# Dual shaft bus servo for robot limbs

**Who and why**
- Builders of walking robots and small arms carry a limb on a U-bracket. Held on one side only, the bracket twists.
- They need a servo with a driven shaft in front and a free shaft on the same line behind.

**Must fit**
- Frames: opening 42.5 × 21 mm, four M4 screws at 48 × 10 mm. The driven axis is on the long centreline, 14 mm inward from the nearer screw row.
- Driven shaft: 25-tooth servo spline, 5.9 mm across, M3 thread in its end.
- U-bracket: 54.5 mm between inner faces. Each arm has four M3 screws on a 14 mm circle round an 8 mm hole.
- Host: 6 to 8.4 V, with the emergency stop in the host. One-wire half-duplex serial bus, 38.4 kbit/s to 1 Mbit/s.
- Leads: three-pin plugs at 2.5 mm pitch, 3 A continuous, chained from servo to servo.

**Performance at 8.4 V**
- 1.37 N m rated for part of the time (1.4 kg at 100 mm), drawing about 17 W.
- 4.17 N m peak.
- 500 degrees a second without load.
- Holds any angle within 300 degrees and knows it at switch-on. Also turns endlessly as a wheel.
- Free play at the driven shaft: 1 degree at most.

**Limits**
- 62 mm long over everything, 65 mm along the shafts.
- 100 g.
- −15 to 70 °C, dry, indoors.
- The electronics can be reached with a screwdriver.

**Business**
- 3,000 a year.
- Factory cost: 70 euros at most, with all tooling paid back in the first year.

# The design

## What 4.17 N m does in a 20 mm case

1. **Load cases.** Peak torque sets strength and rated torque sets heat. On a 100 mm lever the peak is 4.17 / 0.1 = 42 N, or about 21 N on each bracket arm. The 3 A plugs limit the supply.

2. **Motor and ratio.** I choose a bought coreless motor, 17 × 22 mm, 18,200 rpm, 33 mN m and 7.6 A stalled. At 217.6:1 the output turns at 18,200 × 6 / 217.6 = 502 degrees a second. With an assumed 72% through the gears, the peak takes 4.17 / (217.6 × 0.72) = 27 mN m, or 6.1 A. Rated torque takes 8.7 mN m, or 2 A, which is 17 W.

3. **Four spur stages.** Three equal stages need about 6:1 each. A 10-tooth last pinion of module 0.5 would then drive a 60-tooth wheel 30 mm across, wider than the case. Four stages fit: 9:48, 15:45, 9:36 and 10:34. The largest wheel is 17.6 mm, in a 17.9 mm room.

4. **Motor beside the output axis.** On the axis, the motor's 22 mm, the 24 mm of output bearings and horn, and the idler's 4.9 mm would leave 3.6 mm of the bracket's 54.5 mm for board, sensor and floor. Beside the axis, the motor leaves the room under the output free for the sensor.

5. **A bridge over the motor pinion.** The gear axes lie 11 and 20 mm from the output, and the motor at 19.55 mm, so the outer shaft stands almost on the motor shaft. Side by side, its 3.5 mm bush and the 4.5 mm pinion room need 4 mm between centres. The second wheel reaches the end wall after about 2 mm. So a 7 mm bridge over the pinion carries the bush, and the second wheel is a hat that covers the bridge.

6. **Turning shafts in bronze.** The output mesh carries 4,170 / 8.5 = 490 N. A fixed 2 mm pin through the third pinion would be bent with 270 N × 4.6 mm / 0.785 mm³ = 1,580 MPa. A 3 mm pin would leave under 0.6 mm of steel below the teeth. I cut the pinion on its own shaft with 3 mm journals: 270 × 4.6 / 2.6 = 480 MPa. Its bushes see up to 75 MPa, an estimate still to be tested.

7. **Output bearings.** Two 6 × 13 × 3.5 mm ball bearings stand either side of the output wheel, 15 mm apart. They share a tooth force of 490 / cos 20° = 522 N, at most 280 N each. The bracket adds about 30 N to the upper one. The static rating is 440 N.

## Carrying the bracket on both sides

8. **A post behind, not a through shaft.** A shaft through the case would cross the sensor and the board. The rear arm needs no drive, so a disc turns on a 5 × 8 × 2.5 mm bearing on a post of the rear cover. The cap that clamps the bearing lies 0.2 mm under the disc's face, clear of the bracket.

9. **Horn with its hub toward the case.** The bracket then lies on a flat face, and its screw tips have 1.85 mm before they touch the cover. From horn face to disc face is 54.45 mm.

## Knowing the angle at switch-on

10. **Potentiometer on the output.** A magnetic encoder would read the full turn, but I expect it to cost more. An endless potentiometer with 330 degrees of track covers the 300 with 15 to spare at each end. Its 1.8 mm blade is squeezed into a 1.75 mm slot in the output gear, so no play enters there. In wheel mode 30 degrees go unread.

## A case for 3,000 a year

11. **Three milled layers of aluminium 6061-T6.** Every 10,000 euros of casting tools adds 3.33 euros to each servo in the first year, and the bearing seats would still be machined. Plastic would hold in the motor's 2² × 1.1 = 4.4 W. The middle shell is open at both ends: gears go in from the front, motor, sensor and board from the rear. Four M2 × 35 screws clamp all three layers.

12. **Hobbed steel gears.** Sintered gears would need a die set for each wheel. The last mesh carries 490 / (4.5 × 0.5) = 218 MPa before the tooth form roughly triples it, so its teeth are case-hardened.

## Five amperes through a 3 A plug

13. **Board and leads.** Stalled at peak torque, the servo draws about 5 A from the supply. The controller ends a stall after 2 s, and a resettable fuse that holds 2.6 A backs it up. Two sockets in parallel pass supply and bus on. The board is screwed to two pillars beside them, which take the force of plugging. Three wires with a slack loop reach the potentiometer, and none crosses a moving joint.

## Making

- Covers and shell: milled and tumbled. The shell is anodised, the covers are polished. Each pilot is cut in one set-up with the seats it aligns.
- Horn, idler disc and cap: turned aluminium. The horn's spline is broached, with a chip groove behind it.
- Motor pinion and first wheel: 42CrMo4, hobbed, through-hardened.
- Other gears: 16MnCr5, hobbed, case-hardened. Journals are ground.
- Wheels press on their pinions' shortened teeth, so torque passes through flanks.
- Bushes: turned phosphor bronze.
- Board: four-layer FR4. Insulating sheet: stamped PET.
- Bought: motor, potentiometer, bearings, connectors, screws.

## Assembly and service

1. Press bushes and lower bearing into the shell. Fit the motor with its pinion, and screw it to the deck.
2. Slide the first gear under the bridge. Add the second gear, the output gear, then the third gear, whose journal passes through the first. Grease them.
3. Close with the gear cover, its bushes and bearing already in.
4. Push the potentiometer into its slot and screw it down.
5. Plug in the sensor, screw on the board, and solder the motor last so its terminals carry no strain.
6. Fit the rear cover and case screws, then idler, cap, horn and their screws.

For service the bracket and the idler come off first, because the idler's disc overhangs two case screws. Taking off the rear cover then exposes the board. The same four screws hold the gear cover, so the gearbox must be kept pressed shut meanwhile. Changing the board or motor needs a soldering iron.

## Check against the brief

- **Frame:** met: the case is 40 × 20 mm, the holes are 48 × 10 mm apart, and the axis is 14 mm from the nearer row. It takes M4 cap screws, whose heads are 7 mm across. Fillets of 1 mm at the ears' roots would leave 6 mm for a head; at 0.3 mm they leave 2 × (4 − 0.3) = 7.4 mm. Pan heads, at 8 mm, would rub on the case. The ears are to be tested with these small fillets.
- **Spline:** met: 25 teeth, 5.9 mm across, M3 thread.
- **Bracket:** not shown. 54.45 mm leaves 0.05 mm, but ISO 2768-f lets the heights of shell and rear cover stray by 0.1 mm each. The horn must be thinner, and shimmed to the bracket. The horn and idler screws must be out while a one-piece bracket slides on.
- **Size:** met, 55 mm over the ears and 58.5 mm over the screw heads.
- **Mass:** met. The specification is 78 g; my estimate with horn and idler is 88 g.
- **Peak torque:** the cold motor meets it by calculation at 8.4 V, with 27 of 33 mN m. A winding more than about 60 K warmer doesn't, and a stall heats it with 6.1² × 1.1 = 41 W, so the 2 s allowed must be worked out anew. The last gears and their bushes are to be tested at it. At 6 V the motor gives about 3.7 N m.
- **Rated torque, 17 W:** not shown. The present winding draws 17 W by calculation, but on the assumed 72%, which the first gearbox must confirm. A faster one raises the draw in step with its speed; by how much, and how long the torque lasts, is to be tested.
- **Speed:** missed, by how much is to be tested. The motor's no-load speed gives 502 degrees a second, and drag in the gears takes more than the 2 to spare. The motor needs a slightly faster winding, which draws more current. How much faster, the drag measured in a first gearbox must show.
- **300 degrees and wheel mode:** met by 330 degrees of track, with the unread gap.
- **Free play:** to be tested. Tooth thinning gives 0.3 degrees, and bush play adds to it.
- **Supply and bus:** voltage and bus speed to be tested on the board.
- **3 A plugs:** met at rated torque; missed in a stall, for up to 2 s. The controller holds a stall to peak torque, since the motor could draw 7.6 A, and afterwards the supply to 2 A for 15 s, an effective √((5² × 2 + 2² × 15) / 17) = 2.5 A. The servo's own fuse holds less when warm, so it is to be tested with this load in a hot case. Two servos at rated torque draw 4 A, so the host must feed and fuse chains in branches of 3 A. Held to 3 A, a stall would give only 4.17 × √(3 / 5) = 3.2 N m, so the buyer must say whether the plugs may carry 5 A for 2 s.
- **−15 to 70 °C:** missed at 70 °C, to be tested below. The thermistor ends loaded running at 70 °C, so little duty is left in hot surroundings and none at 70 °C. The cut-off must rise, which makes the bare case hotter to touch, so I ask the buyer: how hot may it get?
- **Dry use:** met. There are no seals.
- **Access to electronics:** met with a screwdriver.
- **Cost:** not costed, so 70 euros isn't shown; parts and tools must be priced before release. Bar machining, hobbing and the potentiometer serve it.

Weak spots still open: the third pinion's journal and bushes work hard at peak torque, so fatigue at the journal's 0.3 mm fillet has to be worked out. Stall protection relies first on firmware, so the board needs a current limit in hardware.

The gravest: no brake holds the limb without power, so an emergency stop can drop it on a hand. The board needs a switch that shorts the motor when power fails, so that a rated load, 1,370 / 217.6 = 6.3 mN m at the motor, sinks at 502 × 6.3 / 33 = 96 degrees a second at most. But a dead short at full speed can brake with the motor's whole stall torque, and friction in the gears adds to it: up to 0.033 × 217.6 / 0.72 = 10 N m at the output, and the gears are made for 4.17. A resistor in the short would spare them but let the limb sink faster, so the two have to be worked out together. This switch, the current limit, the thinner horn, the faster winding and the higher cut-off aren't in the model yet; its release waits for all five, for the costing, and for the buyer's answers on heat and plugs.

design.py (build123d, millimetres) builds the pieces and their assembly, and ends with product, the parts list, where each made piece names the folder of its shop programs. Its other words: bodies: what moves as one, the first standing still; joins: how the copies of a body hold; joints: a tree, each at 0 in the pose drawn; couples: gears, screws, belts and cables; cables: drawn only; order: each copy with the way it comes from, and how far; show: about six seconds of the product at work; stands: false if it is held, hung or bolted down; mounted: what a wall, door or bench holds; yearly: how many are made in a year; spec: the ratings, loads, sizes and flows of such a product; drives: what moves each axis; tools: tool points with their payload; tolerances: datums, sizes and fits that matter, by piece. Part 1 of 2:

FILE: design.py
"""The servo's own frame: z runs along the output axis from the rear face to the horn, x from that axis toward the motor."""
import math
from collections import namedtuple

from build123d import *


# Case
CASE_L, CASE_W, CASE_R = 40, 20, 2
CASE_X = 10  # middle of the case, from the output axis
REAR_H, SHELL_H, COVER_H = 9, 23.5, 11
EDGE = 0.3  # chamfer on outer edges and lead-ins
BREAK = 0.15  # chamfer on small edges
SCREW_INSET = 2.4  # case screws, from the side and end faces
SCREW_HOLE = 2.2  # clears M2
LIP_INSET, LIP_H = 0.55, 0.8  # pilot lip of both covers
LIP_PLAY, REBATE_H = 0.05, 1  # in its rebate in the shell; each of the four faces may stray a quarter of the play
REBATE_INSET = LIP_INSET - LIP_PLAY / 2
CASE_SCREWS = [(CASE_X + i * (CASE_L / 2 - SCREW_INSET), j * (CASE_W / 2 - SCREW_INSET)) for i in (-1, 1) for j in (-1, 1)]

# Gear train, 218:1
Gear = namedtuple("Gear", "module teeth shift backlash")
PRESSURE_ANGLE = 20
MOTOR_PINION, FIRST_WHEEL = Gear(0.3, 9, 0.4, 0), Gear(0.3, 48, -0.4, 0.06)
FIRST_PINION, SECOND_WHEEL = Gear(0.3, 15, 0.5, 0), Gear(0.3, 45, -0.5, 0.04)
SECOND_PINION, THIRD_WHEEL = Gear(0.4, 9, 0.4, 0), Gear(0.4, 36, -0.4, 0.03)
THIRD_PINION, OUTPUT_WHEEL = Gear(0.5, 10, 0.4, 0), Gear(0.5, 34, -0.4, 0.03)
# A wheel sits on its pinion's shortened teeth: their tips centre and grip it, their flanks carry the torque.
# The flanks have play for the quench, which retaining compound fills; the second wheel's crown stays soft, and its stub shaves it to fit.
Stub = namedtuple("Stub", "d length pilot press play")
FIRST_STUB, SECOND_STUB, THIRD_STUB = Stub(4.9, 1.2, 4.3, 0.015, 0.03), Stub(4, 2.5, 3.3, 0.02, 0), Stub(5.4, 2.4, 4.6, 0.015, 0.03)
STUB_LEAD = 0.25  # countersink by which a wheel finds its stub
MOTOR_PINION_L, FIRST_PINION_L, SECOND_PINION_L, THIRD_PINION_L = 1.8, 3.3, 5.3, 7.4
MOTOR_PINION_BORE = 1.45  # on the knurl
HAT_D, HAT_BORE, HAT_H, BRIM_T = 9, 7.6, 6.5, 1.5  # second wheel
# The second and third pinions are cut on their own shafts, which run in bronze bushes; the first gear runs on the third's lower journal.
# At 4.17 N m that journal is bent with 480 MPa and bows 0.02; its bushes take 270 N and 420 N, or 75 MPa at most.
Shaft = namedtuple("Shaft", "d collar fillet seat")
MIDDLE_SHAFT, OUTER_SHAFT = Shaft(3, 4.1, 0.3, 4.6), Shaft(2, 2.8, 0.15, 3.5)
SHAFT_PLAY = 0.02  # off the ground journals
THRUST_H = 0.15  # collars that keep the ends of the teeth off the thrust faces
BUSH_L, BUSH_PRESS, FLANGE_T, FLANGE_W = 2.2, 0.02, 0.2, 0.4
FLOAT = 0.1  # end play at a thrust face; the first gear has half of it at each end
WHEEL_GAP = 0.4  # between wheels that overlap


def centres(pinion, wheel):
    return pinion.module * (pinion.teeth + wheel.teeth) / 2


def tip_d(gear):
    return gear.module * (gear.teeth + 2 + 2 * gear.shift)


MIDDLE_X = centres(THIRD_PINION, OUTPUT_WHEEL)
OUTER_X = MIDDLE_X + centres(SECOND_PINION, THIRD_WHEEL)
MOTOR_X = MIDDLE_X + centres(MOTOR_PINION, FIRST_WHEEL)

# Bearings: bore, outside, width, and the facing diameters of the two rings
Bearing = namedtuple("Bearing", "bore d width inner outer")
# The two output bearings stand 15 apart and share the tooth force: 240 N and 280 N at 4.17 N m, against a static rating of 440 N.
B686 = Bearing(6, 13, 3.5, 8, 11.2)  # output, in the deck and in the gear cover
MR85 = Bearing(5, 8, 2.5, 5.8, 7.2)  # idler
SHOULDER_D, SHOULDER_R = 6.8, 0.4  # bears on an output bearing's inner ring
SEAT_PRESS, SLIP = 0.008, 0.01  # an outer ring in its N6 seat, a standing inner ring on its g6 post
OUTPUT_SEAT, IDLER_SEAT = (bearing.d - SEAT_PRESS for bearing in (B686, MR85))
OUTPUT_FLOAT = 0.15  # end play between the two output bearings

# Output gear and horn
OUTPUT_T, JOURNAL_L = 4.5, 3.2  # the wheel's width, the upper journal
LIGHT_HOLE, LIGHT_CIRCLE, LIGHT_COUNT = 2.5, 10.4, 8  # lightening holes in the wheel
SPLINE_TEETH, SPLINE_D, SPLINE_ROOT, SPLINE_LAND, SPLINE_L = 25, 5.9, 5.3, 0.14, 3.3  # 25T servo spline
NECK_D, NECK_L = 5.1, 1.3  # behind the spline, for the edge that cuts it and for its chips
BLADE_T, SLOT_W, SLOT_L, SLOT_H = 1.8, 1.75, 4.2, 2  # the slot grips the potentiometer's blade without play
HORN_D, HORN_T, HORN_H, HUB_D = 19, 3, 4.7, 9
SOCKET_H, SOCKET_PILOT, SOCKET_PRESS = 3.4, 5.2, 0.02  # the horn's spline socket, drawn on tight by the screw
CHIP_ROOM_D, CHIP_ROOM_H = 6.2, 0.7  # behind the broached teeth
HORN_HOLE = 3.2
BOLT_CIRCLE, BOLT_COUNT = 14, 4  # M3 holes for a U-bracket, in horn and idler disc

# Idler
DISC_D, DISC_T = 20, 3.6
DISC_HUB_D, DISC_HUB_H = 11, 1.1
DISC_WELL_D, DISC_WELL_H = 10.3, 1.8  # the standing cap lies 0.2 under the face that takes the bracket
DISC_LIP_D = 7.3  # shoulder behind the outer ring
DISC_ANGLE = 51
POST_H, COLLAR_H = 2.9, 0.6  # the post ends short of the inner ring, which the cap clamps
CAP_D, CAP_T, CAP_BOSS_D, CAP_BOSS_H, CAP_HOLE = 9.9, 1.4, 7, 0.2, 2.6

# Rear cover
RECESS, RECESS_H, RECESS_R = 4.5, 2.2, 2.1  # corner recesses for the screw heads
BAY_INSET, BAY_CORNER, BAY_R = 1.1, 5.5, 3.2  # room for the board
FLOOR_T = 1
LEDGE_CORNER, LEDGE_Z = 6.7, 2.6  # ledges under the board's corners wall the bay off from the screw recesses
WINDOW_W, WINDOW_Z = 10.5, 3.6  # for a bus socket

# Middle shell
NOTCH_W, NOTCH_H = 4.6, 2
WALL, CHAMBER_L, CHAMBER_R = 1, 19, 2.1  # room for the potentiometer
SEAT_H, SEAT_PLAY, END_ROOM = 17.6, 0.04, 4.6  # motor seat
DECK_T, DECK_SHOULDER = 2.4, 0.8  # the deck over the motor, and under the lower output bearing
BRIDGE_D, BRIDGE_GAP, UNDERCUT_H = 7, 0.2, 2  # carries the outer shaft over the motor pinion; the first wheel runs under it
PINION_ROOM_D, PINION_ROOM_H = 4.5, 4.8
SMALL_HOLE = 1.8  # clears M1.6
PILLAR_D, PILLAR_H, PILLAR_X, PILLAR_Y = 3, 5.2, 11.7, 6.4  # the board is screwed to two pillars beside the bus sockets
PILLARS = [(PILLAR_X, side * PILLAR_Y) for side in (-1, 1)]

# Gear cover
EAR_SPAN, EAR_W, EAR_T, EAR_R = 55, 18.4, 2.5, 2.5
EAR_Z, EAR_FILLET, EAR_BLEND = 1.1, 0.3, 2.1  # the small fillet leaves 7.4 for the head of an M4 cap screw, which is 7
MOUNT_L, MOUNT_W, MOUNT_HOLE, MOUNT_SLOT = 48, 10, 4.5, 3.2  # standard servo mounting pattern
GEAR_ROOM_W = 17.9
CROWN_D, CROWN_H, SHAFT_HOLE = 15, 1.2, 9.5  # boss over the upper bearing; its hole clears the inner ring and the horn's hub
VAULT_H, VAULT_R, RIB_W = 2, 2.1, 7  # lightening pocket round the rib that holds the bushes

# Threads: diameter, pitch
Thread = namedtuple("Thread", "d pitch")
M1_6, M2, M2_5, M3 = Thread(1.6, 0.35), Thread(2, 0.4), Thread(2.5, 0.45), Thread(3, 0.5)
DRILL_POINT = 140
CASE_TAP, CASE_DRILL = 6.2, 7.2  # depths in the gear cover
HORN_TAP, HORN_DRILL = 5.8, 18  # depths in the output gear, whose shaft is drilled on to lighten it
PILLAR_TAP, PILLAR_DRILL = 3.8, 4.6

# Screws: thread, length, head diameter and height
Screw = namedtuple("Screw", "thread length head height")
CASE_SCREW = Screw(M2, 35, 3.4, 1.4)
IDLER_SCREW = Screw(M2_5, 6, 4.7, 1.8)
HORN_SCREW = Screw(M3, 6, 5.6, 2.4)
SMALL_SCREW = Screw(M1_6, 4, 3.2, 1.3)

# Motor and potentiometer
MOTOR_D, MOTOR_L, MOTOR_SHAFT, MOTOR_SHAFT_L = 17, 22, 1.5, 4.2
MOTOR_NOSE_D, MOTOR_NOSE_H, MOTOR_SCREW_Y, MOTOR_TAP = 4, 1, 5.5, 2.5
ROTOR_D, ROTOR_L, ROTOR_WALL = 14.8, 17.5, 0.8  # the winding basket
TERMINAL_D, TERMINAL_L, TERMINAL_Y = 1, 2.6, 6.2
POT_D, POT_H, POT_PILOT_H, SPINDLE_D = 11, 4.5, 0.4, 3
POT_EAR_W, POT_EAR_T, POT_SCREW_R, POT_EAR_ANGLE = 3.6, 1.5, 8, 60
UNIT_PLAY = 0.03  # of the shafts inside both
POT_TAG_X, POT_TAG_PITCH, POT_TAG_L = -3, 2.5, 1.5

# Board
BOARD_T, BOARD_PLAY, BOARD_HOLE = 1, 0.4, 1.7
SHEET_T, SHEET_HOLE = 0.2, 3  # the hole clears the idler screw's tip
BUS_X, BUS_PIN_Y, BUS_PITCH = 5, 3.3, 2.5
BUS_W, BUS_H, BUS_FRONT, BUS_BACK, BUS_PIN, BUS_HOLE = 9.9, 4.9, 6.6, 1.3, 0.64, 0.85  # Molex 5268-03A, for 5264 plugs
BUS_TAIL = 1  # the sockets' tails are cropped to this under the board after soldering
SENSOR_X, SENSOR_W, SENSOR_T, SENSOR_H, SENSOR_PITCH = -3.3, 5, 2.9, 4.25, 1  # JST SH, three pins
PLUG_W, PLUG_T, PLUG_H, PLUG_IN, PLUG_GRIP = 4, 2, 5, 3, 0.04
TERMINAL_HOLE = 1.2
WIRE_D, LOOP_X, LOOP_Z, LOOP_R = 0.6, 7, 14.4, 2  # slack to plug the sensor in before the board is seated

# Levels over the rear face
SHELL_Z = REAR_H
COVER_Z = SHELL_Z + SHELL_H
MOTOR_Z = SHELL_Z + SEAT_H  # the motor's front face
DECK_Z = MOTOR_Z + DECK_T
DECK_BEARING_Z = DECK_Z - B686.width
POT_Z = DECK_BEARING_Z - DECK_SHOULDER
FIRST_Z = DECK_Z + FLANGE_T + FLOAT / 2
THIRD_Z = FIRST_Z + FIRST_PINION_L + FLOAT / 2 + THRUST_H
GEARS_TOP = THIRD_Z + THIRD_PINION_L
THIRD_WHEEL_Z = GEARS_TOP - THIRD_STUB.length
SECOND_Z = GEARS_TOP - SECOND_PINION_L
HAT_Z = SECOND_Z + SECOND_STUB.length - HAT_H
OUTPUT_Z = THIRD_WHEEL_Z - WHEEL_GAP - OUTPUT_T
THRUST_ROOM = THRUST_H + FLOAT + FLANGE_T  # from the end of a pinion's teeth to the face that its bush sits in
BRIDGE_Z = SECOND_Z - THRUST_ROOM
CEILING_Z = GEARS_TOP + THRUST_ROOM
GEAR_ROOM_H = CEILING_Z - COVER_Z
SHAFTS = [(MIDDLE_X, DECK_Z, MIDDLE_SHAFT), (OUTER_X, BRIDGE_Z, OUTER_SHAFT)]
SHORT_JOURNAL = FLANGE_T + BUSH_L  # ends FLOAT inside its bush
LONG_JOURNAL = FIRST_PINION_L + SHORT_JOURNAL  # passes through the first gear as well
SHOULDER_Z = CEILING_Z - OUTPUT_FLOAT
SPLINE_Z = SHOULDER_Z + JOURNAL_L + NECK_L
HORN_Z = SPLINE_Z + SPLINE_L - SOCKET_H
BOARD_TOP = SHELL_Z - PILLAR_H
BOARD_Z = BOARD_TOP - BOARD_T
IDLER_Z = -COLLAR_H - MR85.width  # outer face of the idler bearing

EAR_OUT = (EAR_SPAN - CASE_L) / 2
LEAN = math.degrees(math.atan2(EAR_OUT, COVER_Z + EAR_Z - EDGE))

BASE = (Align.CENTER, Align.CENTER, Align.MIN)
HANG = (Align.CENTER, Align.CENTER, Align.MAX)


def polar(radius, angle):
    return radius * math.cos(angle), radius * math.sin(angle)


POT_SCREWS = [polar(POT_SCREW_R, math.radians(side * POT_EAR_ANGLE)) for side in (-1, 1)]


def half_tooth(gear, radius):
    """Half the angle that a tooth spans at this radius."""
    involute = lambda a: math.tan(a) - a
    pitch, pressure = gear.module * gear.teeth / 2, math.radians(PRESSURE_ANGLE)
    thickness = gear.module * (math.pi / 2 + 2 * gear.shift * math.tan(pressure)) - gear.backlash
    return thickness / (2 * pitch) + involute(pressure) - involute(math.acos(min(1, pitch * math.cos(pressure) / radius)))


def teeth(gear, root=None, tip=None):
    """Involute outline with a tooth on +x, between two diameters."""
    outer = (tip or tip_d(gear)) / 2
    inner = root / 2 if root else tip_d(gear) / 2 - 2.25 * gear.module
    start = max(inner, gear.module * gear.teeth / 2 * math.cos(math.radians(PRESSURE_ANGLE)))
    step = 2 * math.pi / gear.teeth
    with BuildSketch(mode=Mode.PRIVATE) as outline:
        with BuildLine():
            for k in range(gear.teeth):
                flank = lambda r, side, n=k: polar(r, n * step + side * half_tooth(gear, r))
                for side in (-1, 1):
                    if start > inner:
                        Line(flank(inner, side), flank(start, side))
                    ThreePointArc(flank(start, side), flank((start + outer) / 2, side), flank(outer, side))
                ThreePointArc(flank(outer, -1), polar(outer, k * step), flank(outer, 1))
                ThreePointArc(flank(inner, 1), polar(inner, (k + 0.5) * step), flank(inner, -1, k + 1))
        make_face()
    return outline.sketch


def stub_hole(pinion, stub):
    """The toothed hole that a wheel is pressed on by."""
    return teeth(pinion._replace(backlash=-stub.play), stub.pilot, stub.d - stub.press)


def spline(press=0):
    step = 2 * math.pi / SPLINE_TEETH
    corners = [polar((d - press) / 2, (k + half) * step + side * SPLINE_LAND / d)
               for k in range(SPLINE_TEETH) for d, half in ((SPLINE_D, 0), (SPLINE_ROOT, 0.5)) for side in (-1, 1)]
    with BuildSketch(mode=Mode.PRIVATE) as outline:
        Polygon(*corners, align=None)
    return outline.sketch


def meshed(angle, gear, mate, toward):
    """The angle at which a mate, lying in the direction toward, has its gaps on this gear's teeth."""
    return toward + 180 + (180 - (angle - toward) * gear.teeth) / mate.teeth


def level(z):
    return Plane.XY.offset(z)


def rims(part, z, radius=None):
    """The edges that lie at this height, or the circles of this radius among them."""
    flat = part.edges().filter_by(lambda e: abs(e.bounding_box().min.Z - z) + abs(e.bounding_box().max.Z - z) < 1e-4)
    return flat if radius is None else flat.filter_by(GeomType.CIRCLE).filter_by(lambda e: abs(e.radius - radius) < 1e-4)


def drilled_hole(d, depth):
    """A blind hole with its drill's point, from z = 0 down."""
    with BuildPart(mode=Mode.PRIVATE) as hole:
        with BuildSketch(Plane.XZ):
            Polygon((0, 0), (0, -depth - d / 2 / math.tan(math.radians(DRILL_POINT / 2))), (d / 2, -depth), (d / 2, 0), align=None)
        revolve(axis=Axis.Z)
    return hole.part


def blind_thread(thread, tapped, drilled):
    with BuildPart(mode=Mode.PRIVATE) as hole:
        add(drilled_hole(thread.d - thread.pitch, drilled))
        Cylinder(thread.d / 2, tapped, align=HANG)
    return hole.part


def case_outline(inset=0):
    with BuildSketch(mode=Mode.PRIVATE) as outline:
        with Locations((CASE_X, 0)):
            RectangleRounded(CASE_L - 2 * inset, CASE_W - 2 * inset, CASE_R - inset)
    return outline.sketch


def bay_outline(inset=0, corner=BAY_CORNER):
    """The room for the board, its corners cut off to pass the case screws."""
    with BuildSketch(mode=Mode.PRIVATE) as outline:
        with Locations((CASE_X, 0)):
            Rectangle(CASE_L - 2 * (BAY_INSET + inset), CASE_W - 2 * (BAY_INSET + inset))
        chamfer(outline.vertices(), corner - inset * (2 - math.sqrt(2)))
        fillet(outline.vertices(), BAY_R)
    return outline.sketch


def corner_recesses():
    with BuildSketch(mode=Mode.PRIVATE) as outline:
        with Locations((CASE_X, 0)), GridLocations(CASE_L, CASE_W, 2, 2):
            RectangleRounded(2 * RECESS, 2 * RECESS, RECESS_R)
    return outline.sketch


def chamber_outline():
    """The room for the potentiometer, up to the rib of the motor seat."""
    with BuildSketch(mode=Mode.PRIVATE) as outline:
        with Locations((CASE_X - CASE_L / 2 + WALL + CHAMBER_L / 2, 0)):
            RectangleRounded(CHAMBER_L, CASE_W - 2 * WALL, CHAMBER_R)
    return outline.sketch


def end_room_outline():
    """The channel for the two case screws behind the motor."""
    with BuildSketch(mode=Mode.PRIVATE) as outline:
        with Locations((CASE_X + CASE_L / 2 - WALL - END_ROOM / 2, 0)):
            RectangleRounded(END_ROOM, CASE_W - 2 * WALL, CHAMBER_R)
    return outline.sketch


def well_outline():
    """The shell's share of the gear room."""
    with BuildSketch(mode=Mode.PRIVATE) as outline:
        with Locations((CASE_X, 0)):
            RectangleRounded(CASE_L - 2 * WALL, CASE_W - 2 * WALL, CHAMBER_R)
    return outline.sketch


def gear_room_outline():
    with BuildSketch(mode=Mode.PRIVATE) as outline:
        with Locations((OUTER_X / 2, 0)):
            SlotCenterToCenter(OUTER_X, GEAR_ROOM_W)
    return outline.sketch


def ear_outline():
    """Both ears, blended into the case's corners."""
    with BuildSketch(mode=Mode.PRIVATE) as outline:
        with Locations((CASE_X, 0)):
            RectangleRounded(EAR_SPAN, EAR_W, EAR_R)
            RectangleRounded(CASE_L, CASE_W, CASE_R)
        fillet(outline.vertices().filter_by(lambda v: CASE_L / 2 - CASE_R + FLOAT < abs(v.X - CASE_X) < CASE_L / 2), EAR_BLEND)
    return outline.sketch


def mount_holes():
    with BuildSketch(mode=Mode.PRIVATE) as outline:
        with Locations((CASE_X, 0)):
            with GridLocations(MOUNT_L, MOUNT_W, 2, 2):
                Circle(MOUNT_HOLE / 2)
            with GridLocations(MOUNT_L + EAR_OUT, MOUNT_W, 2, 2):
                Rectangle(EAR_OUT, MOUNT_SLOT)
    return outline.sketch


def vault_outline():
    with BuildSketch(mode=Mode.PRIVATE) as outline:
        with Locations((OUTER_X / 2, 0)):
            SlotCenterToCenter(OUTER_X, GEAR_ROOM_W)
            SlotCenterToCenter(OUTER_X, RIB_W, mode=Mode.SUBTRACT)
        Circle(CROWN_D / 2, mode=Mode.SUBTRACT)
        offset(amount=-VAULT_R)  # only what a cutter of this radius reaches
        offset(amount=VAULT_R)
    return outline.sketch


def make_rear_cover():
    with BuildPart() as cover:
        extrude(case_outline(), REAR_H)
        extrude(corner_recesses(), RECESS_H, mode=Mode.SUBTRACT)
        chamfer(rims(cover, 0), EDGE)
        extrude(level(REAR_H) * case_outline(LIP_INSET), LIP_H)
        chamfer(rims(cover, REAR_H + LIP_H), BREAK)
        extrude(level(LEDGE_Z) * bay_outline(), REAR_H, mode=Mode.SUBTRACT)
        extrude(level(FLOOR_T) * bay_outline(corner=LEDGE_CORNER), REAR_H, mode=Mode.SUBTRACT)
        with Locations((BUS_X, 0, WINDOW_Z)):  # socket windows
            Box(WINDOW_W, CASE_W, REAR_H, align=BASE, mode=Mode.SUBTRACT)
        with Locations((CASE_X - CASE_L / 2, 0, REAR_H)):  # the lip stops at the shell's notch
            Box(4 * WALL, NOTCH_W, LIP_H, align=BASE, mode=Mode.SUBTRACT)
        Cylinder(MR85.inner / 2, COLLAR_H, align=HANG)
        Cylinder((MR85.bore - SLIP) / 2, POST_H, align=HANG)
        chamfer(rims(cover, -POST_H), BREAK)
        with Locations(Plane.XY.offset(-POST_H).rotated((180, 0, 0))):
            CounterSinkHole(M2_5.d / 2, M2_5.d / 2 + BREAK, POST_H + BOARD_Z, 90)
        with Locations(*CASE_SCREWS):
            Hole(SCREW_HOLE / 2)
    return cover.part


def make_middle_shell():
    deck = DECK_Z - SHELL_Z
    with BuildPart() as shell:
        extrude(case_outline(), SHELL_H)
        for z in (0, SHELL_H - REBATE_H):
            extrude(level(z) * case_outline(REBATE_INSET), REBATE_H, mode=Mode.SUBTRACT)
        with Locations((CASE_X - CASE_L / 2, 0)):
            Box(4 * WALL, NOTCH_W, NOTCH_H, align=BASE, mode=Mode.SUBTRACT)
        extrude(chamber_outline(), POT_Z - SHELL_Z, mode=Mode.SUBTRACT)
        extrude(end_room_outline(), SEAT_H, mode=Mode.SUBTRACT)
        with Locations((MOTOR_X, 0)):
            Cylinder((MOTOR_D + SEAT_PLAY) / 2, SEAT_H, align=BASE, mode=Mode.SUBTRACT)
        with Locations(*[Location((x, y, -PILLAR_H), (180, 0, 0)) for x, y in PILLARS]):
            Cylinder(PILLAR_D / 2, PILLAR_H + REBATE_H, align=HANG)
            add(blind_thread(M1_6, PILLAR_TAP, PILLAR_DRILL), mode=Mode.SUBTRACT)
        extrude(level(deck) * well_outline(), SHELL_H, mode=Mode.SUBTRACT)
        with Locations((0, 0, deck)):  # seat of the lower output bearing
            CounterBoreHole(B686.outer / 2, OUTPUT_SEAT / 2, B686.width)
        chamfer(rims(shell, deck, OUTPUT_SEAT / 2), EDGE)
        with Locations((OUTER_X, 0, deck)):
            Cylinder(BRIDGE_D / 2, BRIDGE_Z - DECK_Z, align=BASE)
        with Locations((MIDDLE_X, 0, deck)):
            Cylinder(tip_d(FIRST_WHEEL) / 2 + BRIDGE_GAP, UNDERCUT_H, align=BASE, mode=Mode.SUBTRACT)
        with Locations((MOTOR_X, 0, SEAT_H)):
            Cylinder(PINION_ROOM_D / 2, PINION_ROOM_H, align=BASE, mode=Mode.SUBTRACT)
        for x, top, shaft in SHAFTS:  # the middle seat opens on the motor's face
            with Locations((x, 0, top - SHELL_Z)):
                Cylinder(shaft.seat / 2, DECK_T + FLOAT, align=HANG, mode=Mode.SUBTRACT)
            chamfer(rims(shell, top - SHELL_Z, shaft.seat / 2), BREAK)
        with BuildSketch(level(POT_Z - SHELL_Z)):
            with Locations(*CASE_SCREWS):
                Circle(SCREW_HOLE / 2)
            with Locations(*POT_SCREWS):
                Circle(M1_6.d / 2)
            with Locations((MOTOR_X, 0)), GridLocations(0, 2 * MOTOR_SCREW_Y, 1, 2):
                Circle(SMALL_HOLE / 2)
        extrude(amount=SHELL_H, mode=Mode.SUBTRACT)
    return shell.part


def make_gear_cover():
    with BuildPart() as cover:
        extrude(case_outline(), COVER_H)
        extrude(level(EAR_Z) * case_outline(-2 * EAR_OUT), EAR_T)
        fillet([e for z in (EAR_Z, EAR_Z + EAR_T) for e in rims(cover, z) if abs(e.center().Y) <= CASE_W / 2 + FLOAT and abs(e.center().X - CASE_X) <= CASE_L / 2 + FLOAT], EAR_FILLET)
        extrude(ear_outline(), COVER_H, mode=Mode.INTERSECT)
        extrude(mount_holes(), COVER_H, mode=Mode.SUBTRACT)
        with Locations((0, 0, COVER_H)):
            Cylinder(CROWN_D / 2, CROWN_H, align=BASE)
        chamfer(cover.faces().filter_by(Plane.XY).sort_by(Axis.Z)[-2].outer_wire().edges(), EDGE)
        extrude(case_outline(LIP_INSET), -LIP_H)
        chamfer(rims(cover, -LIP_H), BREAK)
        extrude(level(-LIP_H) * gear_room_outline(), LIP_H + GEAR_ROOM_H, mode=Mode.SUBTRACT)
        extrude(level(GEAR_ROOM_H) * vault_outline(), VAULT_H, mode=Mode.SUBTRACT)
        with Locations((0, 0, GEAR_ROOM_H)):
            Cylinder(OUTPUT_SEAT / 2, B686.width, align=BASE, mode=Mode.SUBTRACT)
            Hole(SHAFT_HOLE / 2)
        chamfer(rims(cover, GEAR_ROOM_H, OUTPUT_SEAT / 2), EDGE)
        for x, top, shaft in SHAFTS:
            with Locations((x, 0, GEAR_ROOM_H)):
                Cylinder(shaft.seat / 2, BUSH_L + FLOAT, align=BASE, mode=Mode.SUBTRACT)
            chamfer(rims(cover, GEAR_ROOM_H, shaft.seat / 2), BREAK)
        with Locations(*[Location((x, y, -LIP_H), (180, 0, 0)) for x, y in CASE_SCREWS]):
            add(blind_thread(M2, CASE_TAP, CASE_DRILL), mode=Mode.SUBTRACT)
    return cover.part


def make_idler_disc():
    """z = 0 is the face that takes the bracket."""
    with BuildPart() as disc:
        Cylinder(DISC_D / 2, DISC_T, align=BASE)
        chamfer(disc.edges().filter_by(GeomType.CIRCLE), BREAK)
        Cylinder(DISC_HUB_D / 2, DISC_T + DISC_HUB_H, align=BASE)
        Cylinder(DISC_WELL_D / 2, DISC_WELL_H, align=BASE, mode=Mode.SUBTRACT)
        Cylinder(IDLER_SEAT / 2, DISC_WELL_H + MR85.width, align=BASE, mode=Mode.SUBTRACT)
        Hole(DISC_LIP_D / 2)
        chamfer(rims(disc, 0, DISC_WELL_D / 2) + rims(disc, DISC_WELL_H, IDLER_SEAT / 2), BREAK)
        with PolarLocations(BOLT_CIRCLE / 2, BOLT_COUNT):
            Hole(M3.d / 2)
        chamfer(rims(disc, 0, M3.d / 2), FLOAT)
    return disc.part


def make_idler_cap():
    """z = 0 is the outer face; the boss behind bears on the inner ring only."""
    with BuildPart() as cap:
        Cylinder(CAP_D / 2, CAP_T, align=BASE)
        chamfer(cap.edges().filter_by(GeomType.CIRCLE), BREAK)
        with Locations((0, 0, CAP_T)):
            Cone(CAP_BOSS_D / 2, CAP_BOSS_D / 2 - CAP_BOSS_H, CAP_BOSS_H, align=BASE)
        Hole(CAP_HOLE / 2)
        chamfer(rims(cap, CAP_T + CAP_BOSS_H, CAP_HOLE / 2), EDGE)
    return cap.part


def make_horn():
    """z = 0 is the hub's end, toward the case."""
    with BuildPart() as horn:
        with Locations((0, 0, HORN_H)):
            Cylinder(HORN_D / 2, HORN_T, align=HANG)
        chamfer(horn.edges().filter_by(GeomType.CIRCLE), EDGE)
        Cylinder(HUB_D / 2, HORN_H, align=BASE)
        chamfer(rims(horn, 0), EDGE)
        extrude(spline(SOCKET_PRESS), SOCKET_H, mode=Mode.SUBTRACT)
        Cone(SOCKET_PILOT / 2 + EDGE, SOCKET_PILOT / 2, EDGE, align=BASE, mode=Mode.SUBTRACT)
        with Locations((0, 0, SOCKET_H)):
            Cylinder(CHIP_ROOM_D / 2, CHIP_ROOM_H, align=HANG, mode=Mode.SUBTRACT)
        Hole(HORN_HOLE / 2)
        with PolarLocations(BOLT_CIRCLE / 2, BOLT_COUNT):
            Hole(M3.d / 2)
    return horn.part


def make_output_gear():
    """z = 0 is the wheel's rear face."""
    foot, end = DECK_BEARING_Z - OUTPUT_Z, SPLINE_Z + SPLINE_L - OUTPUT_Z
    with BuildPart() as gear:
        extrude(teeth(OUTPUT_WHEEL), OUTPUT_T)
        with Locations((0, 0, foot + B686.width)):
            Cylinder(SHOULDER_D / 2, SHOULDER_Z - DECK_Z, align=BASE)
        fillet(rims(gear, 0, SHOULDER_D / 2) + rims(gear, OUTPUT_T, SHOULDER_D / 2), SHOULDER_R)
        with Locations((0, 0, foot)):
            Cylinder(B686.bore / 2, SHOULDER_Z + JOURNAL_L - DECK_BEARING_Z, align=BASE)
        chamfer(rims(gear, foot), EDGE)
        Cylinder(NECK_D / 2, end, align=BASE)
        extrude(level(end) * spline(), -SPLINE_L)
        with BuildSketch(Plane.XZ):  # lead-in for the upper bearing and the horn
            with Locations((SPLINE_D / 2, end)):
                RegularPolygon(EDGE + FLOAT, 4)
        revolve(axis=Axis.Z, mode=Mode.SUBTRACT)
        with PolarLocations(LIGHT_CIRCLE / 2, LIGHT_COUNT):
            Hole(LIGHT_HOLE / 2)
        with BuildSketch(level(foot)):
            SlotOverall(SLOT_L, SLOT_W)
        extrude(amount=SLOT_H, mode=Mode.SUBTRACT)
        with Locations((0, 0, end)):
            add(blind_thread(M3, HORN_TAP, HORN_DRILL), mode=Mode.SUBTRACT)
    return gear.part


def pinion_with_stub(gear, stub, length):
    """The stub begins at z = 0; the wheel stops on the full teeth."""
    with BuildPart(mode=Mode.PRIVATE) as pinion:
        extrude(teeth(gear), length)
        with BuildSketch(Plane.XZ):
            Polygon((stub.d / 2 - BREAK, 0), (tip_d(gear), 0), (tip_d(gear), stub.length), (stub.d / 2, stub.length), (stub.d / 2, BREAK), align=None)
        revolve(axis=Axis.Z, mode=Mode.SUBTRACT)
    return pinion.part


def pinion_shaft(gear, stub, length, shaft, far_journal):
    """A pinion with a thrust collar and a journal at each end; the far one lies away from the stub."""
    radius, near, far = (shaft.d - SHAFT_PLAY) / 2, -THRUST_H, length + THRUST_H
    with BuildPart() as pinion:
        with Locations((0, 0, near)):
            Cylinder(shaft.collar / 2, far - near, align=BASE)
        with Locations((0, 0, near - SHORT_JOURNAL)):
            Cylinder(radius, SHORT_JOURNAL + far - near + far_journal, align=BASE)
        fillet(rims(pinion, near, radius), BREAK)
        fillet(rims(pinion, far, radius), shaft.fillet)
        chamfer(rims(pinion, near - SHORT_JOURNAL), BREAK)
        chamfer(rims(pinion, far + far_journal), shaft.fillet)
        add(pinion_with_stub(gear, stub, length))
    return pinion.part


def flat_wheel(gear, pinion, stub):
    """The stub enters from above."""
    with BuildPart() as wheel:
        extrude(teeth(gear), stub.length)
        extrude(stub_hole(pinion, stub), stub.length, mode=Mode.SUBTRACT)
        with Locations((0, 0, stub.length)):
            Cone(stub.pilot / 2, stub.pilot / 2 + STUB_LEAD, STUB_LEAD, align=HANG, mode=Mode.SUBTRACT)
    return wheel.part


def make_motor_pinion():
    with BuildPart() as pinion:
        extrude(teeth(MOTOR_PINION), MOTOR_PINION_L)
        Hole(MOTOR_PINION_BORE / 2)
    return pinion.part


def make_first_pinion():
    with BuildPart() as pinion:
        add(pinion_with_stub(FIRST_PINION, FIRST_STUB, FIRST_PINION_L))
        Hole(MIDDLE_SHAFT.d / 2)
        chamfer(rims(pinion, FIRST_PINION_L, MIDDLE_SHAFT.d / 2), MIDDLE_SHAFT.fillet)
    return pinion.part


def make_second_pinion():
    return pinion_shaft(SECOND_PINION, SECOND_STUB, SECOND_PINION_L, OUTER_SHAFT, SHORT_JOURNAL)


def make_third_pinion():
    return pinion_shaft(THIRD_PINION, THIRD_STUB, THIRD_PINION_L, MIDDLE_SHAFT, LONG_JOURNAL)


def make_first_wheel():
    return flat_wheel(FIRST_WHEEL, FIRST_PINION, FIRST_STUB)


def make_second_wheel():
    """A hat with a toothed brim, which covers the bridge."""
    with BuildPart() as wheel:
        extrude(teeth(SECOND_WHEEL), BRIM_T)
        Cylinder(HAT_D / 2, HAT_H, align=BASE)
        chamfer(rims(wheel, HAT_H), EDGE)
        Cylinder(HAT_BORE / 2, HAT_H - SECOND_STUB.length, align=BASE, mode=Mode.SUBTRACT)
        extrude(stub_hole(SECOND_PINION, SECOND_STUB), HAT_H, mode=Mode.SUBTRACT)
        with Locations((0, 0, HAT_H)):
            Cone(SECOND_STUB.pilot / 2, SECOND_STUB.pilot / 2 + STUB_LEAD, STUB_LEAD, align=HANG, mode=Mode.SUBTRACT)
    return wheel.part


def make_third_wheel():
    return flat_wheel(THIRD_WHEEL, THIRD_PINION, THIRD_STUB)


def flanged_bush(shaft):
    """z = 0 is the face under the flange. The flange stops the bush in its seat, and is the gear's thrust face."""
    with BuildPart() as bush:
        Cylinder((shaft.seat + BUSH_PRESS) / 2, BUSH_L, align=HANG)
        Cylinder(shaft.seat / 2 + FLANGE_W, FLANGE_T, align=BASE)
        Hole(shaft.d / 2)
        chamfer(rims(bush, -BUSH_L) + rims(bush, FLANGE_T, shaft.d / 2), BREAK)
    return bush.part


def make_middle_bush():
    return flanged_bush(MIDDLE_SHAFT)


def make_outer_bush():
    return flanged_bush(OUTER_SHAFT)


def make_control_board():
    with BuildPart() as board:
        extrude(bay_outline(BOARD_PLAY), BOARD_T)
        with Locations((BUS_X, 0)), GridLocations(BUS_PITCH, 2 * BUS_PIN_Y, 3, 2):
            Hole(BUS_HOLE / 2)
        with Locations((MOTOR_X, 0)), GridLocations(0, 2 * TERMINAL_Y, 1, 2):
            Hole(TERMINAL_HOLE / 2)
        with Locations(*PILLARS):
            Hole(BOARD_HOLE / 2)
    return board.part


def make_insulating_sheet():
    with BuildPart() as sheet:
        extrude(bay_outline(BOARD_PLAY, LEDGE_CORNER), SHEET_T)
        Hole(SHEET_HOLE / 2)
    return sheet.part


def make_inner_ring(bearing):
    with BuildPart() as ring:
        Cylinder(bearing.inner / 2, bearing.width, align=BASE)
        Hole(bearing.bore / 2)
        chamfer(ring.edges().filter_by(GeomType.CIRCLE).sort_by(SortBy.RADIUS)[:2], BREAK)
    return ring.part


def make_outer_ring(bearing):
    """With the ball track and its shields or cage, set back from both faces."""
    with BuildPart() as ring:
        Cylinder(bearing.d / 2, bearing.width, align=BASE)
        chamfer(ring.edges().filter_by(GeomType.CIRCLE), BREAK)
        Hole(bearing.inner / 2 + FLOAT / 2)
        with Locations((0, 0, 0), (0, 0, bearing.width)):
            Cylinder(bearing.outer / 2, 2 * BREAK, mode=Mode.SUBTRACT)
    return ring.part


def make_screw(screw):
    """Pan head with a cross recess; z = 0 is the face under the head."""
    d = screw.thread.d
    with BuildPart() as part:
        Cylinder(screw.head / 2, screw.height, align=BASE)
        fillet(rims(part, screw.height), 0.55 * screw.height)
        Cylinder(d / 2, screw.length, align=HANG)
        chamfer(rims(part, -screw.length), screw.thread.pitch / 2)
        for plane in (Plane.XZ, Plane.YZ):
            with BuildSketch(plane):
                with Locations((0, screw.height)):
                    Trapezoid(0.65 * screw.head, 0.75 * screw.height, 55, rotation=180, align=(Align.CENTER, Align.MIN))
            extrude(amount=0.13 * d, both=True, mode=Mode.SUBTRACT)
        with BuildSketch(level(screw.height)):  # the core of the recess, between its wings
            RegularPolygon(0.3 * screw.head, 4)
        extrude(amount=-0.7 * screw.height, taper=20, mode=Mode.SUBTRACT)
    return part.part


def make_motor_can():
    """z = 0 is the front face. The magnet stands inside the rotor's basket."""
    gap = 2 * FLOAT
    with BuildPart() as can:
        Cylinder(MOTOR_D / 2, MOTOR_L, align=HANG)
        chamfer(can.edges().filter_by(GeomType.CIRCLE), EDGE)
        Cylinder(MOTOR_NOSE_D / 2, MOTOR_NOSE_H, align=BASE)
        with Locations((0, 0, -MOTOR_TAP - EDGE)):
            Cylinder(ROTOR_D / 2 + gap, ROTOR_L + 2 * gap, align=HANG, mode=Mode.SUBTRACT)
            Cylinder(ROTOR_D / 2 - ROTOR_WALL - gap, ROTOR_L - ROTOR_WALL, align=HANG)
        with Locations((0, 0, MOTOR_NOSE_H)):
            Hole((MOTOR_SHAFT + UNIT_PLAY) / 2, MOTOR_L)
        with GridLocations(0, 2 * MOTOR_SCREW_Y, 1, 2):
            Hole(M1_6.d / 2, MOTOR_TAP)
        with Locations((0, 0, -MOTOR_L)), GridLocations(0, 2 * TERMINAL_Y, 1, 2):
            Cylinder(TERMINAL_D / 2, TERMINAL_L, align=HANG)
    return can.part


def make_motor_rotor():
    top = -MOTOR_TAP - EDGE - 2 * FLOAT
    with BuildPart() as rotor:
        with Locations((0, 0, top)):
            Cylinder(ROTOR_D / 2, ROTOR_L, align=HANG)
            Cylinder(ROTOR_D / 2 - ROTOR_WALL, ROTOR_L - ROTOR_WALL, align=HANG, mode=Mode.SUBTRACT)
        with Locations((0, 0, MOTOR_SHAFT_L)):
            Cylinder(MOTOR_SHAFT / 2, MOTOR_SHAFT_L - top + ROTOR_L, align=HANG)
        chamfer(rims(rotor, MOTOR_SHAFT_L), BREAK)
    return rotor.part


def make_potentiometer():
    """z = 0 is the face of the ears, which lies under the deck."""
    with BuildPart() as pot:
        with Locations((0, 0, -POT_H)):
            Cylinder(POT_D / 2, POT_H + POT_PILOT_H, align=BASE)
        with BuildSketch():
            for x, y in POT_SCREWS:
                SlotCenterPoint((x / 2, y / 2), (x, y), POT_EAR_W)
        extrude(amount=-POT_EAR_T)
        with Locations((0, 0, POT_PILOT_H)):
            Hole((SPINDLE_D + UNIT_PLAY) / 2, POT_H - WALL)
        with Locations(*POT_SCREWS):
            Hole(SMALL_HOLE / 2)
        with Locations((POT_TAG_X, 0, -POT_H)), GridLocations(0, POT_TAG_PITCH, 1, 3):
            Box(EDGE, TERMINAL_D, POT_TAG_L, align=HANG)
    return pot.part


def make_potentiometer_spindle():
    foot, tip = POT_PILOT_H - POT_H + WALL + FLOAT, DECK_SHOULDER + SLOT_H - 2 * FLOAT
    with BuildPart() as spindle:
        with Locations((0, 0, foot)):
            Cylinder(SPINDLE_D / 2, tip - foot, align=BASE)
        with Locations((0, 0, DECK_SHOULDER - 2 * FLOAT)), GridLocations(0, BLADE_T + SPINDLE_D, 1, 2):
            Box(SPINDLE_D, SPINDLE_D, SLOT_H, align=BASE, mode=Mode.SUBTRACT)
        chamfer(rims(spindle, tip), EDGE)
    return spindle.part


def make_bus_socket():
    """The pin row lies on x, the mouth faces +y, z = 0 is the board."""
    wall = 0.7
    with BuildPart() as socket:
        with Locations((0, -BUS_BACK, 0)):
            Box(BUS_W, BUS_FRONT + BUS_BACK, BUS_H, align=(Align.CENTER, Align.MIN, Align.MIN))
        with BuildSketch(Plane.XZ.offset(-BUS_FRONT)):
            with Locations((0, BUS_H / 2)):
                Rectangle(BUS_W - 2 * wall, BUS_H - 2 * wall)
            with Locations((0, BUS_H - wall)), GridLocations(2 * BUS_PITCH, 0, 2, 1):  # keyways for the plug's ribs
                Rectangle(2 * wall, wall)
            with Locations((0, BUS_H / 2)), GridLocations(BUS_PITCH, 0, 3, 1):
                Circle(BUS_PIN / 2, mode=Mode.SUBTRACT)
        extrude(amount=BUS_FRONT - BUS_BACK, mode=Mode.SUBTRACT)
        with Locations((0, BUS_FRONT, BUS_H / 2)):
            Box(BUS_W - 2 * wall, 2 * wall, 2 * BUS_PIN, mode=Mode.SUBTRACT)
        with GridLocations(BUS_PITCH, 0, 3, 1):
            Cylinder(BUS_PIN / 2, BOARD_T + BUS_TAIL, align=HANG)
    return socket.part


def make_sensor_socket():
    with BuildPart() as socket:
        Box(SENSOR_T, SENSOR_W, SENSOR_H, align=BASE)
        with Locations((0, 0, SENSOR_H)):
            Box(PLUG_T, PLUG_W, PLUG_IN, align=HANG, mode=Mode.SUBTRACT)
        with Locations((PLUG_T / 2, 0, SENSOR_H)):  # keyway
            Box(2 * BREAK, SENSOR_PITCH, PLUG_IN, align=HANG, mode=Mode.SUBTRACT)
    return socket.part


def make_sensor_plug():
    with BuildPart() as plug:
        Box(PLUG_T, PLUG_W + PLUG_GRIP, PLUG_H, align=BASE)
        with Locations((PLUG_T / 2, 0)):  # key
            Box(2 * BREAK, SENSOR_PITCH, PLUG_IN, align=BASE)
        with Locations((0, 0, PLUG_H)):
            Box(PLUG_T, SENSOR_W, SENSOR_PITCH, align=HANG)
    return plug.part


UPRIGHT = Location(Plane((0, 0, 0), x_dir=(0, 0, -1), z_dir=(0, 1, 0)))
SERVO = Rot(LEAN, 0, 0) * UPRIGHT * Pos(-CASE_X - CASE_L / 2, 0, -EDGE)


def at(x, y, z, turn=0, flip=False):
    """A place in the servo's frame; flip points the piece's z to the rear."""
    return SERVO * Pos(x, y, z) * Rot(0, 0, turn) * Rot(180 * flip, 0, 0)


def point(x, y, z):
    return list(at(x, y, z).position)


def way(x, y, z):
    return list(at(x, y, z).position - SERVO.position)

THIRD_TURN = meshed(0, OUTPUT_WHEEL, THIRD_PINION, 0)
SECOND_TURN = meshed(THIRD_TURN, THIRD_WHEEL, SECOND_PINION, 0)
FIRST_TURN = meshed(SECOND_TURN, SECOND_WHEEL, FIRST_PINION, 180)
MOTOR_TURN = meshed(FIRST_TURN, FIRST_WHEEL, MOTOR_PINION, 0)
CAP_Z = IDLER_Z - CAP_BOSS_H - CAP_T
PLUG_Z = BOARD_TOP + SENSOR_H - PLUG_IN

if __name__ == "__main__":
    case_screw, small_screw, bus_socket = make_screw(CASE_SCREW), make_screw(SMALL_SCREW), make_bus_socket()
    middle_bush, outer_bush, inner_ring, outer_ring = make_middle_bush(), make_outer_bush(), make_inner_ring(B686), make_outer_ring(B686)
    assembly = Compound(children=[
        at(0, 0, SHELL_Z) * make_middle_shell(),  # Middle shell-1
        at(0, 0, COVER_Z) * make_gear_cover(),  # Gear cover-1
        at(0, 0, 0) * make_rear_cover(),  # Rear cover-1
        *[at(x, y, RECESS_H, 30, flip=True) * case_screw for x, y in CASE_SCREWS],  # Case screw
        at(MOTOR_X, 0, MOTOR_Z) * make_motor_can(),  # Motor can-1
        at(MOTOR_X, 0, MOTOR_Z) * make_motor_rotor(),  # Motor rotor-1
        *[at(MOTOR_X, side * MOTOR_SCREW_Y, DECK_Z) * small_screw for side in (-1, 1)],  # Motor screw
        at(MOTOR_X, 0, MOTOR_Z + MOTOR_SHAFT_L - MOTOR_PINION_L, MOTOR_TURN) * make_motor_pinion(),  # Motor pinion-1
        at(MIDDLE_X, 0, DECK_Z) * middle_bush,  # Middle bush-1
        at(MIDDLE_X, 0, CEILING_Z, flip=True) * middle_bush,  # Middle bush-2
        at(OUTER_X, 0, BRIDGE_Z) * outer_bush,  # Outer bush-1
        at(OUTER_X, 0, CEILING_Z, flip=True) * outer_bush,  # Outer bush-2
        at(MIDDLE_X, 0, FIRST_Z, FIRST_TURN) * make_first_wheel(),  # First wheel-1
        at(MIDDLE_X, 0, FIRST_Z, FIRST_TURN) * make_first_pinion(),  # First pinion-1
        at(OUTER_X, 0, HAT_Z, SECOND_TURN) * make_second_wheel(),  # Second wheel-1
        at(OUTER_X, 0, SECOND_Z, SECOND_TURN) * make_second_pinion(),  # Second pinion-1
        at(MIDDLE_X, 0, GEARS_TOP, THIRD_TURN, flip=True) * make_third_wheel(),  # Third wheel-1
        at(MIDDLE_X, 0, GEARS_TOP, THIRD_TURN, flip=True) * make_third_pinion(),  # Third pinion-1
        at(0, 0, OUTPUT_Z) * make_output_gear(),  # Output gear-1
        at(0, 0, DECK_BEARING_Z) * inner_ring,  # Deck bearing inner ring-1
        at(0, 0, DECK_BEARING_Z) * outer_ring,  # Deck bearing outer ring-1
        at(0, 0, CEILING_Z) * inner_ring,  # Output bearing inner ring-1
        at(0, 0, CEILING_Z) * outer_ring,  # Output bearing outer ring-1
        at(0, 0, HORN_Z) * make_horn(),  # Horn-1
        at(0, 0, HORN_Z + HORN_H) * make_screw(HORN_SCREW),  # Horn screw-1
        at(0, 0, POT_Z) * make_potentiometer(),  # Potentiometer-1
        at(0, 0, POT_Z) * make_potentiometer_spindle(),  # Potentiometer spindle-1
        *[at(x, y, POT_Z - POT_EAR_T, flip=True) * small_screw for x, y in POT_SCREWS],  # Potentiometer screw
        at(0, 0, BOARD_Z) * make_control_board(),  # Control board-1
        *[at(x, y, BOARD_Z, flip=True) * small_screw for x, y in PILLARS],  # Board screw
        *[at(BUS_X, side * BUS_PIN_Y, BOARD_TOP, 90 - 90 * side) * bus_socket for side in (-1, 1)],  # Bus socket
        at(SENSOR_X, 0, BOARD_TOP) * make_sensor_socket(),  # Sensor socket-1
        at(SENSOR_X, 0, PLUG_Z) * make_sensor_plug(),  # Sensor plug-1
        at(0, 0, FLOOR_T) * make_insulating_sheet(),  # Insulating sheet-1
        at(0, 0, IDLER_Z - DISC_WELL_H, DISC_ANGLE) * make_idler_disc(),  # Idler disc-1
        at(0, 0, IDLER_Z) * make_inner_ring(MR85),  # Idler bearing inner ring-1
        at(0, 0, IDLER_Z) * make_outer_ring(MR85),  # Idler bearing outer ring-1
        at(0, 0, CAP_Z) * make_idler_cap(),  # Idler cap-1
        at(0, 0, CAP_Z, 10, flip=True) * make_screw(IDLER_SCREW),  # Idler screw-1
    ])

FRONT, BACK = way(0, 0, 1), way(0, 0, -1)
ALUMINIUM, CASE_STEEL, ALLOY_STEEL, BRONZE = "aluminium 6061-T6", "case-hardening steel 16MnCr5", "alloy steel 42CrMo4", "phosphor bronze"
MOTOR = "coreless motor 17 x 22, 8.4 V, 18200 rpm, 1.1 ohm, 33 mN m and 7.6 A stalled, knurled shaft 1.5, with suppression capacitor"
POTENTIOMETER = "servo potentiometer 5k linear, 330 degrees electrical, endless, with lead"
N6, IDLER_N6 = [-0.012, 0], [-0.009, 0]  # from an output bearing's seat and the idler's, as drawn
ON_KNURL = [0, 0.035]  # from the motor pinion's bore as drawn, after hardening
OUTPUT_BEARING, IDLER_BEARING = "ball bearing 618/6 (686 open) 6 x 13 x 3.5, class P5", "ball bearing MR85ZZ 5 x 8 x 2.5"


def made(name, material, finish):
    return {name: {"folder": name.lower().replace(" ", "_"), "material": material, "finish": finish}}


def bought_screw(screw, kind, finish):
    d, pitch = screw.thread
    return {"bought": f"pan head screw M{d:g} x {screw.length}, cross recess, {kind}", "material": "steel", "finish": finish,
            "threads": [{"male": True, "d": d, "pitch": pitch, "from": [0, 0, 0], "to": [0, 0, -screw.length]}]}


def hinge(name, x, z):
    return {"name": name, "type": "hinge", "on": "case", "moves": name, "at": point(x, 0, z), "axis": FRONT}


def mesh(follows, drive, pinion, wheel, between):
    return {"follows": follows, "drive": drive, "ratio": -wheel.teeth / pinion.teeth, "between": between}


def put(copies, side=None, travel=30):
    return {"put": copies, "from": side, "travel": travel} if side else {"put": copies}


def seat(x, z, size="H7"):
    return {"at": [x, 0, z], "size": size, "position": 0.025}


def faces(points, band=0.02):
    return [{"at": list(spot), "place": band} for spot in points]


def pilot(inset, z):
    """The four faces of a lip or of its rebate."""
    along, across = CASE_L / 2 - inset, CASE_W / 2 - inset
    return faces([spot for side in (-1, 1) for spot in ((CASE_X + side * along, NOTCH_W, z), (2 * CASE_X, side * across, z))], LIP_PLAY / 4)


def thrust_faces(shaft, length):
    return faces([(shaft.collar / 2 - FLOAT / 2, 0, z) for z in (-THRUST_H, length + THRUST_H)])


def bearing_rings(name):
    return [f"{name} bearing {ring} ring-1" for ring in ("inner", "outer")]


product = {
    "name": "Feetech dual shaft bus servo",
    "yearly": 3000,
    "pieces": {
        **made("Middle shell", ALUMINIUM, "#9b1420 anodised aluminium"),
        **made("Gear cover", ALUMINIUM, "polished aluminium"),
        **made("Rear cover", ALUMINIUM, "polished aluminium"),
        **made("Idler disc", ALUMINIUM, "polished aluminium"),
        **made("Idler cap", ALUMINIUM, "polished aluminium"),
        **made("Horn", ALUMINIUM, "polished aluminium"),
        **made("Motor pinion", ALLOY_STEEL, "steel"),
        **made("First wheel", ALLOY_STEEL, "steel"),
        **made("First pinion", CASE_STEEL, "steel"),
        **made("Second wheel", CASE_STEEL, "steel"),
        **made("Second pinion", CASE_STEEL, "steel"),
        **made("Third wheel", CASE_STEEL, "steel"),
        **made("Third pinion", CASE_STEEL, "steel"),
        **made("Output gear", CASE_STEEL, "steel"),
        **made("Middle bush", BRONZE, "bronze"),
        **made("Outer bush", BRONZE, "bronze"),
        **made("Control board", "FR4", "green"),
        **made("Insulating sheet", "PET", "white plastic"),
        "Case screw": bought_screw(CASE_SCREW, "small head, thread lock", "blackened steel"),
        "Idler screw": bought_screw(IDLER_SCREW, "thread lock", "black paint"),
        "Horn screw": bought_screw(HORN_SCREW, "thread lock", "blackened steel"),
        "Motor screw": bought_screw(SMALL_SCREW, "thread lock", "zinc steel"),
        "Potentiometer screw": bought_screw(SMALL_SCREW, "thread lock", "zinc steel"),
        "Board screw": bought_screw(SMALL_SCREW, "thread lock", "zinc steel"),
        **{f"{place} bearing {ring} ring": {"bought": OUTPUT_BEARING, "material": "bearing steel", "finish": "steel", "grams": grams}
           for place in ("Deck", "Output") for ring, grams in (("inner", 0.45), ("outer", 1.4))},
        "Idler bearing inner ring": {"bought": IDLER_BEARING, "material": "bearing steel", "finish": "steel", "grams": 0.12},
        "Idler bearing outer ring": {"bought": IDLER_BEARING, "material": "bearing steel", "finish": "steel", "grams": 0.25},
        "Motor can": {"bought": MOTOR, "material": "steel, nickel plated", "finish": "nickel", "grams": 18.5,
                      "threads": [{"male": False, "d": M1_6.d, "pitch": M1_6.pitch, "from": [0, side * MOTOR_SCREW_Y, 0], "to": [0, side * MOTOR_SCREW_Y, -MOTOR_TAP]} for side in (-1, 1)]},
        "Motor rotor": {"bought": MOTOR, "material": "steel shaft, copper winding", "finish": "copper", "grams": 2.7},
        "Potentiometer": {"bought": POTENTIOMETER, "material": "PBT", "finish": "black plastic", "grams": 0.9},
        "Potentiometer spindle": {"bought": POTENTIOMETER, "material": "acetal (POM)", "finish": "white plastic", "grams": 0.1},
        "Bus socket": {"bought": "Molex 5268-03A socket, 3 pins, 2.5 mm, keyed, tails cropped", "material": "PA6, tinned brass", "finish": "#e8e2d0 plastic", "grams": 0.35},
        "Sensor socket": {"bought": "JST BM03B-SRSS-TB socket, 3 pins, 1 mm, keyed", "material": "PA6, tinned brass", "finish": "#e8e2d0 plastic", "grams": 0.08},
        "Sensor plug": {"bought": "JST SHR-03V-S-B plug, 3 pins, 1 mm, keyed", "material": "PBT, tinned bronze", "finish": "white plastic", "grams": 0.04},
    },
    "bodies": {
        "case": ["Middle shell-1"],
        "output": ["Output gear-1", "Horn-1", "Horn screw-1", "Deck bearing inner ring-1", "Output bearing inner ring-1", "Potentiometer spindle-1"],
        "third gear": ["Third wheel-1", "Third pinion-1"],
        "second gear": ["Second wheel-1", "Second pinion-1"],
        "first gear": ["First wheel-1", "First pinion-1"],
        "rotor": ["Motor rotor-1", "Motor pinion-1"],
        "idler": ["Idler disc-1", "Idler bearing outer ring-1"],
    },
    "joins": [
        ["Motor pinion-1", "Motor rotor-1", "press"],
        *[[f"{stage} wheel-1", f"{stage} pinion-1", "press"] for stage in ("First", "Second", "Third")],
        *[[f"{place} bush-{n}", housing, "press"] for place in ("Middle", "Outer") for n, housing in ((1, "Middle shell-1"), (2, "Gear cover-1"))],
        ["Horn-1", "Output gear-1", "press"],
        ["Deck bearing outer ring-1", "Middle shell-1", "press"],
        ["Output bearing outer ring-1", "Gear cover-1", "press"],
        ["Idler bearing outer ring-1", "Idler disc-1", "press"],
        *[[part, "Control board-1", "solder"] for part in ("Bus socket-1", "Bus socket-2", "Sensor socket-1")],
        ["Motor can-1", "Control board-1", "solder"],  # by its two insulated terminals, which are drawn as part of the can
        ["Sensor plug-1", "Sensor socket-1", "press"],  # a friction lock that pulls apart by hand
        ["Insulating sheet-1", "Rear cover-1", "glue"],  # self-adhesive film, its adhesive counted in its thickness
    ],
    # The output has no stop: it holds an angle within 300 degrees, with 15 degrees of track to spare at each end,
    # or turns on and on in wheel mode, with 30 degrees unread.
    "joints": [
        hinge("output", 0, HORN_Z),
        hinge("third gear", MIDDLE_X, THIRD_WHEEL_Z),
        hinge("second gear", OUTER_X, SECOND_Z),
        hinge("first gear", MIDDLE_X, FIRST_Z),
        hinge("rotor", MOTOR_X, MOTOR_Z),
        hinge("idler", 0, IDLER_Z),
    ],
    "couples": [
        mesh("third gear", "output", THIRD_PINION, OUTPUT_WHEEL, ["Third pinion-1", "Output gear-1"]),
        mesh("second gear", "third gear", SECOND_PINION, THIRD_WHEEL, ["Second pinion-1", "Third wheel-1"]),
        mesh("first gear", "second gear", FIRST_PINION, SECOND_WHEEL, ["First pinion-1", "Second wheel-1"]),
        mesh("rotor", "first gear", MOTOR_PINION, FIRST_WHEEL, ["Motor pinion-1", "First wheel-1"]),
    ],
    # Teeth and journals are packed with synthetic MoS2 grease (friction 0.1, -40 to 120 C), with which the train passes about 72%:
    # 4.17 N m takes 27 mN m and 6.1 A of the motor. The rated torque is a servo's, for part of the time: the thermistor ends it at 70 C.
    "drives": [{"joint": "output", "by": ["Motor can-1", "Motor rotor-1"], "rated": 1.37, "peak": 4.17, "speed": 500, "brake": False}],
    # The payload is the rated torque on a lever of 100; that lever is the user's bracket, so the tool point lies on the horn
    "tools": [{"on": "Horn-1", "at": point(0, 0, HORN_Z + HORN_H), "payload_kg": 1.4}],
    # Supply: 6 to 8.4 V from the host by either bus socket, 2 A at rated torque and speed, 5 A when stalled at 4.17 N m; the host's stop button cuts it.
    # The sockets bear 3 A for good, and warm by under 20 K in a stall of 2 s. The controller holds a stall to 4.17 N m,
    # ends it after 2 s, and then holds the supply to 2 A for 15 s. Whatever the firmware does,
    # a resettable fuse (holds 2.6 A) ends a lasting overload. The host feeds and fuses a chain in branches of 3 A.
    # Logic: 3.3 V, 15 mA, from the regulator on the control board.
    # Motor: the board's bridge of 30 A transistors, by two terminals soldered into the board. A shunt reports the current, up to 13 A;
    # the motor freewheels through the transistors, and brakes by shorting. The controller ramps braking and reversals, so that the output gears bear no more than 4.17 N m.
    # A suppressor clamps what braking feeds back at about 13 V; the transistors' gates, which are driven from that rail, bear 20 V.
    # Potentiometer: 3.3 V, wiper and ground by three wires to the sensor plug, read by the controller's converter; off the track it is pulled to 0 V.
    # Supply divider, status lamp and a thermistor under the motor's end are on the board. There is no holding brake and no fan.
    "cables": [
        {"d": WIRE_D, "finish": f"{colour} plastic", "through": [
            ["case", point(POT_TAG_X, n * POT_TAG_PITCH, POT_Z - POT_H - POT_TAG_L), BACK],
            ["case", point(POT_TAG_X + LOOP_R, n * POT_TAG_PITCH, LOOP_Z + LOOP_R), way(1, 0, 0)],
            ["case", point(LOOP_X, n * POT_TAG_PITCH, LOOP_Z + LOOP_R), way(1, 0, 0)],
            ["case", point(LOOP_X + LOOP_R, n * POT_TAG_PITCH, LOOP_Z), BACK],
            ["case", point(LOOP_X, n * POT_TAG_PITCH, LOOP_Z - LOOP_R), way(-1, 0, 0)],
            ["case", point(SENSOR_X + LOOP_R, n * SENSOR_PITCH, LOOP_Z - LOOP_R), way(-1, 0, 0)],
            ["case", point(SENSOR_X, n * SENSOR_PITCH, PLUG_Z + PLUG_H), BACK]]}
        for n, colour in ((-1, "red"), (0, "white"), (1, "black"))
    ],
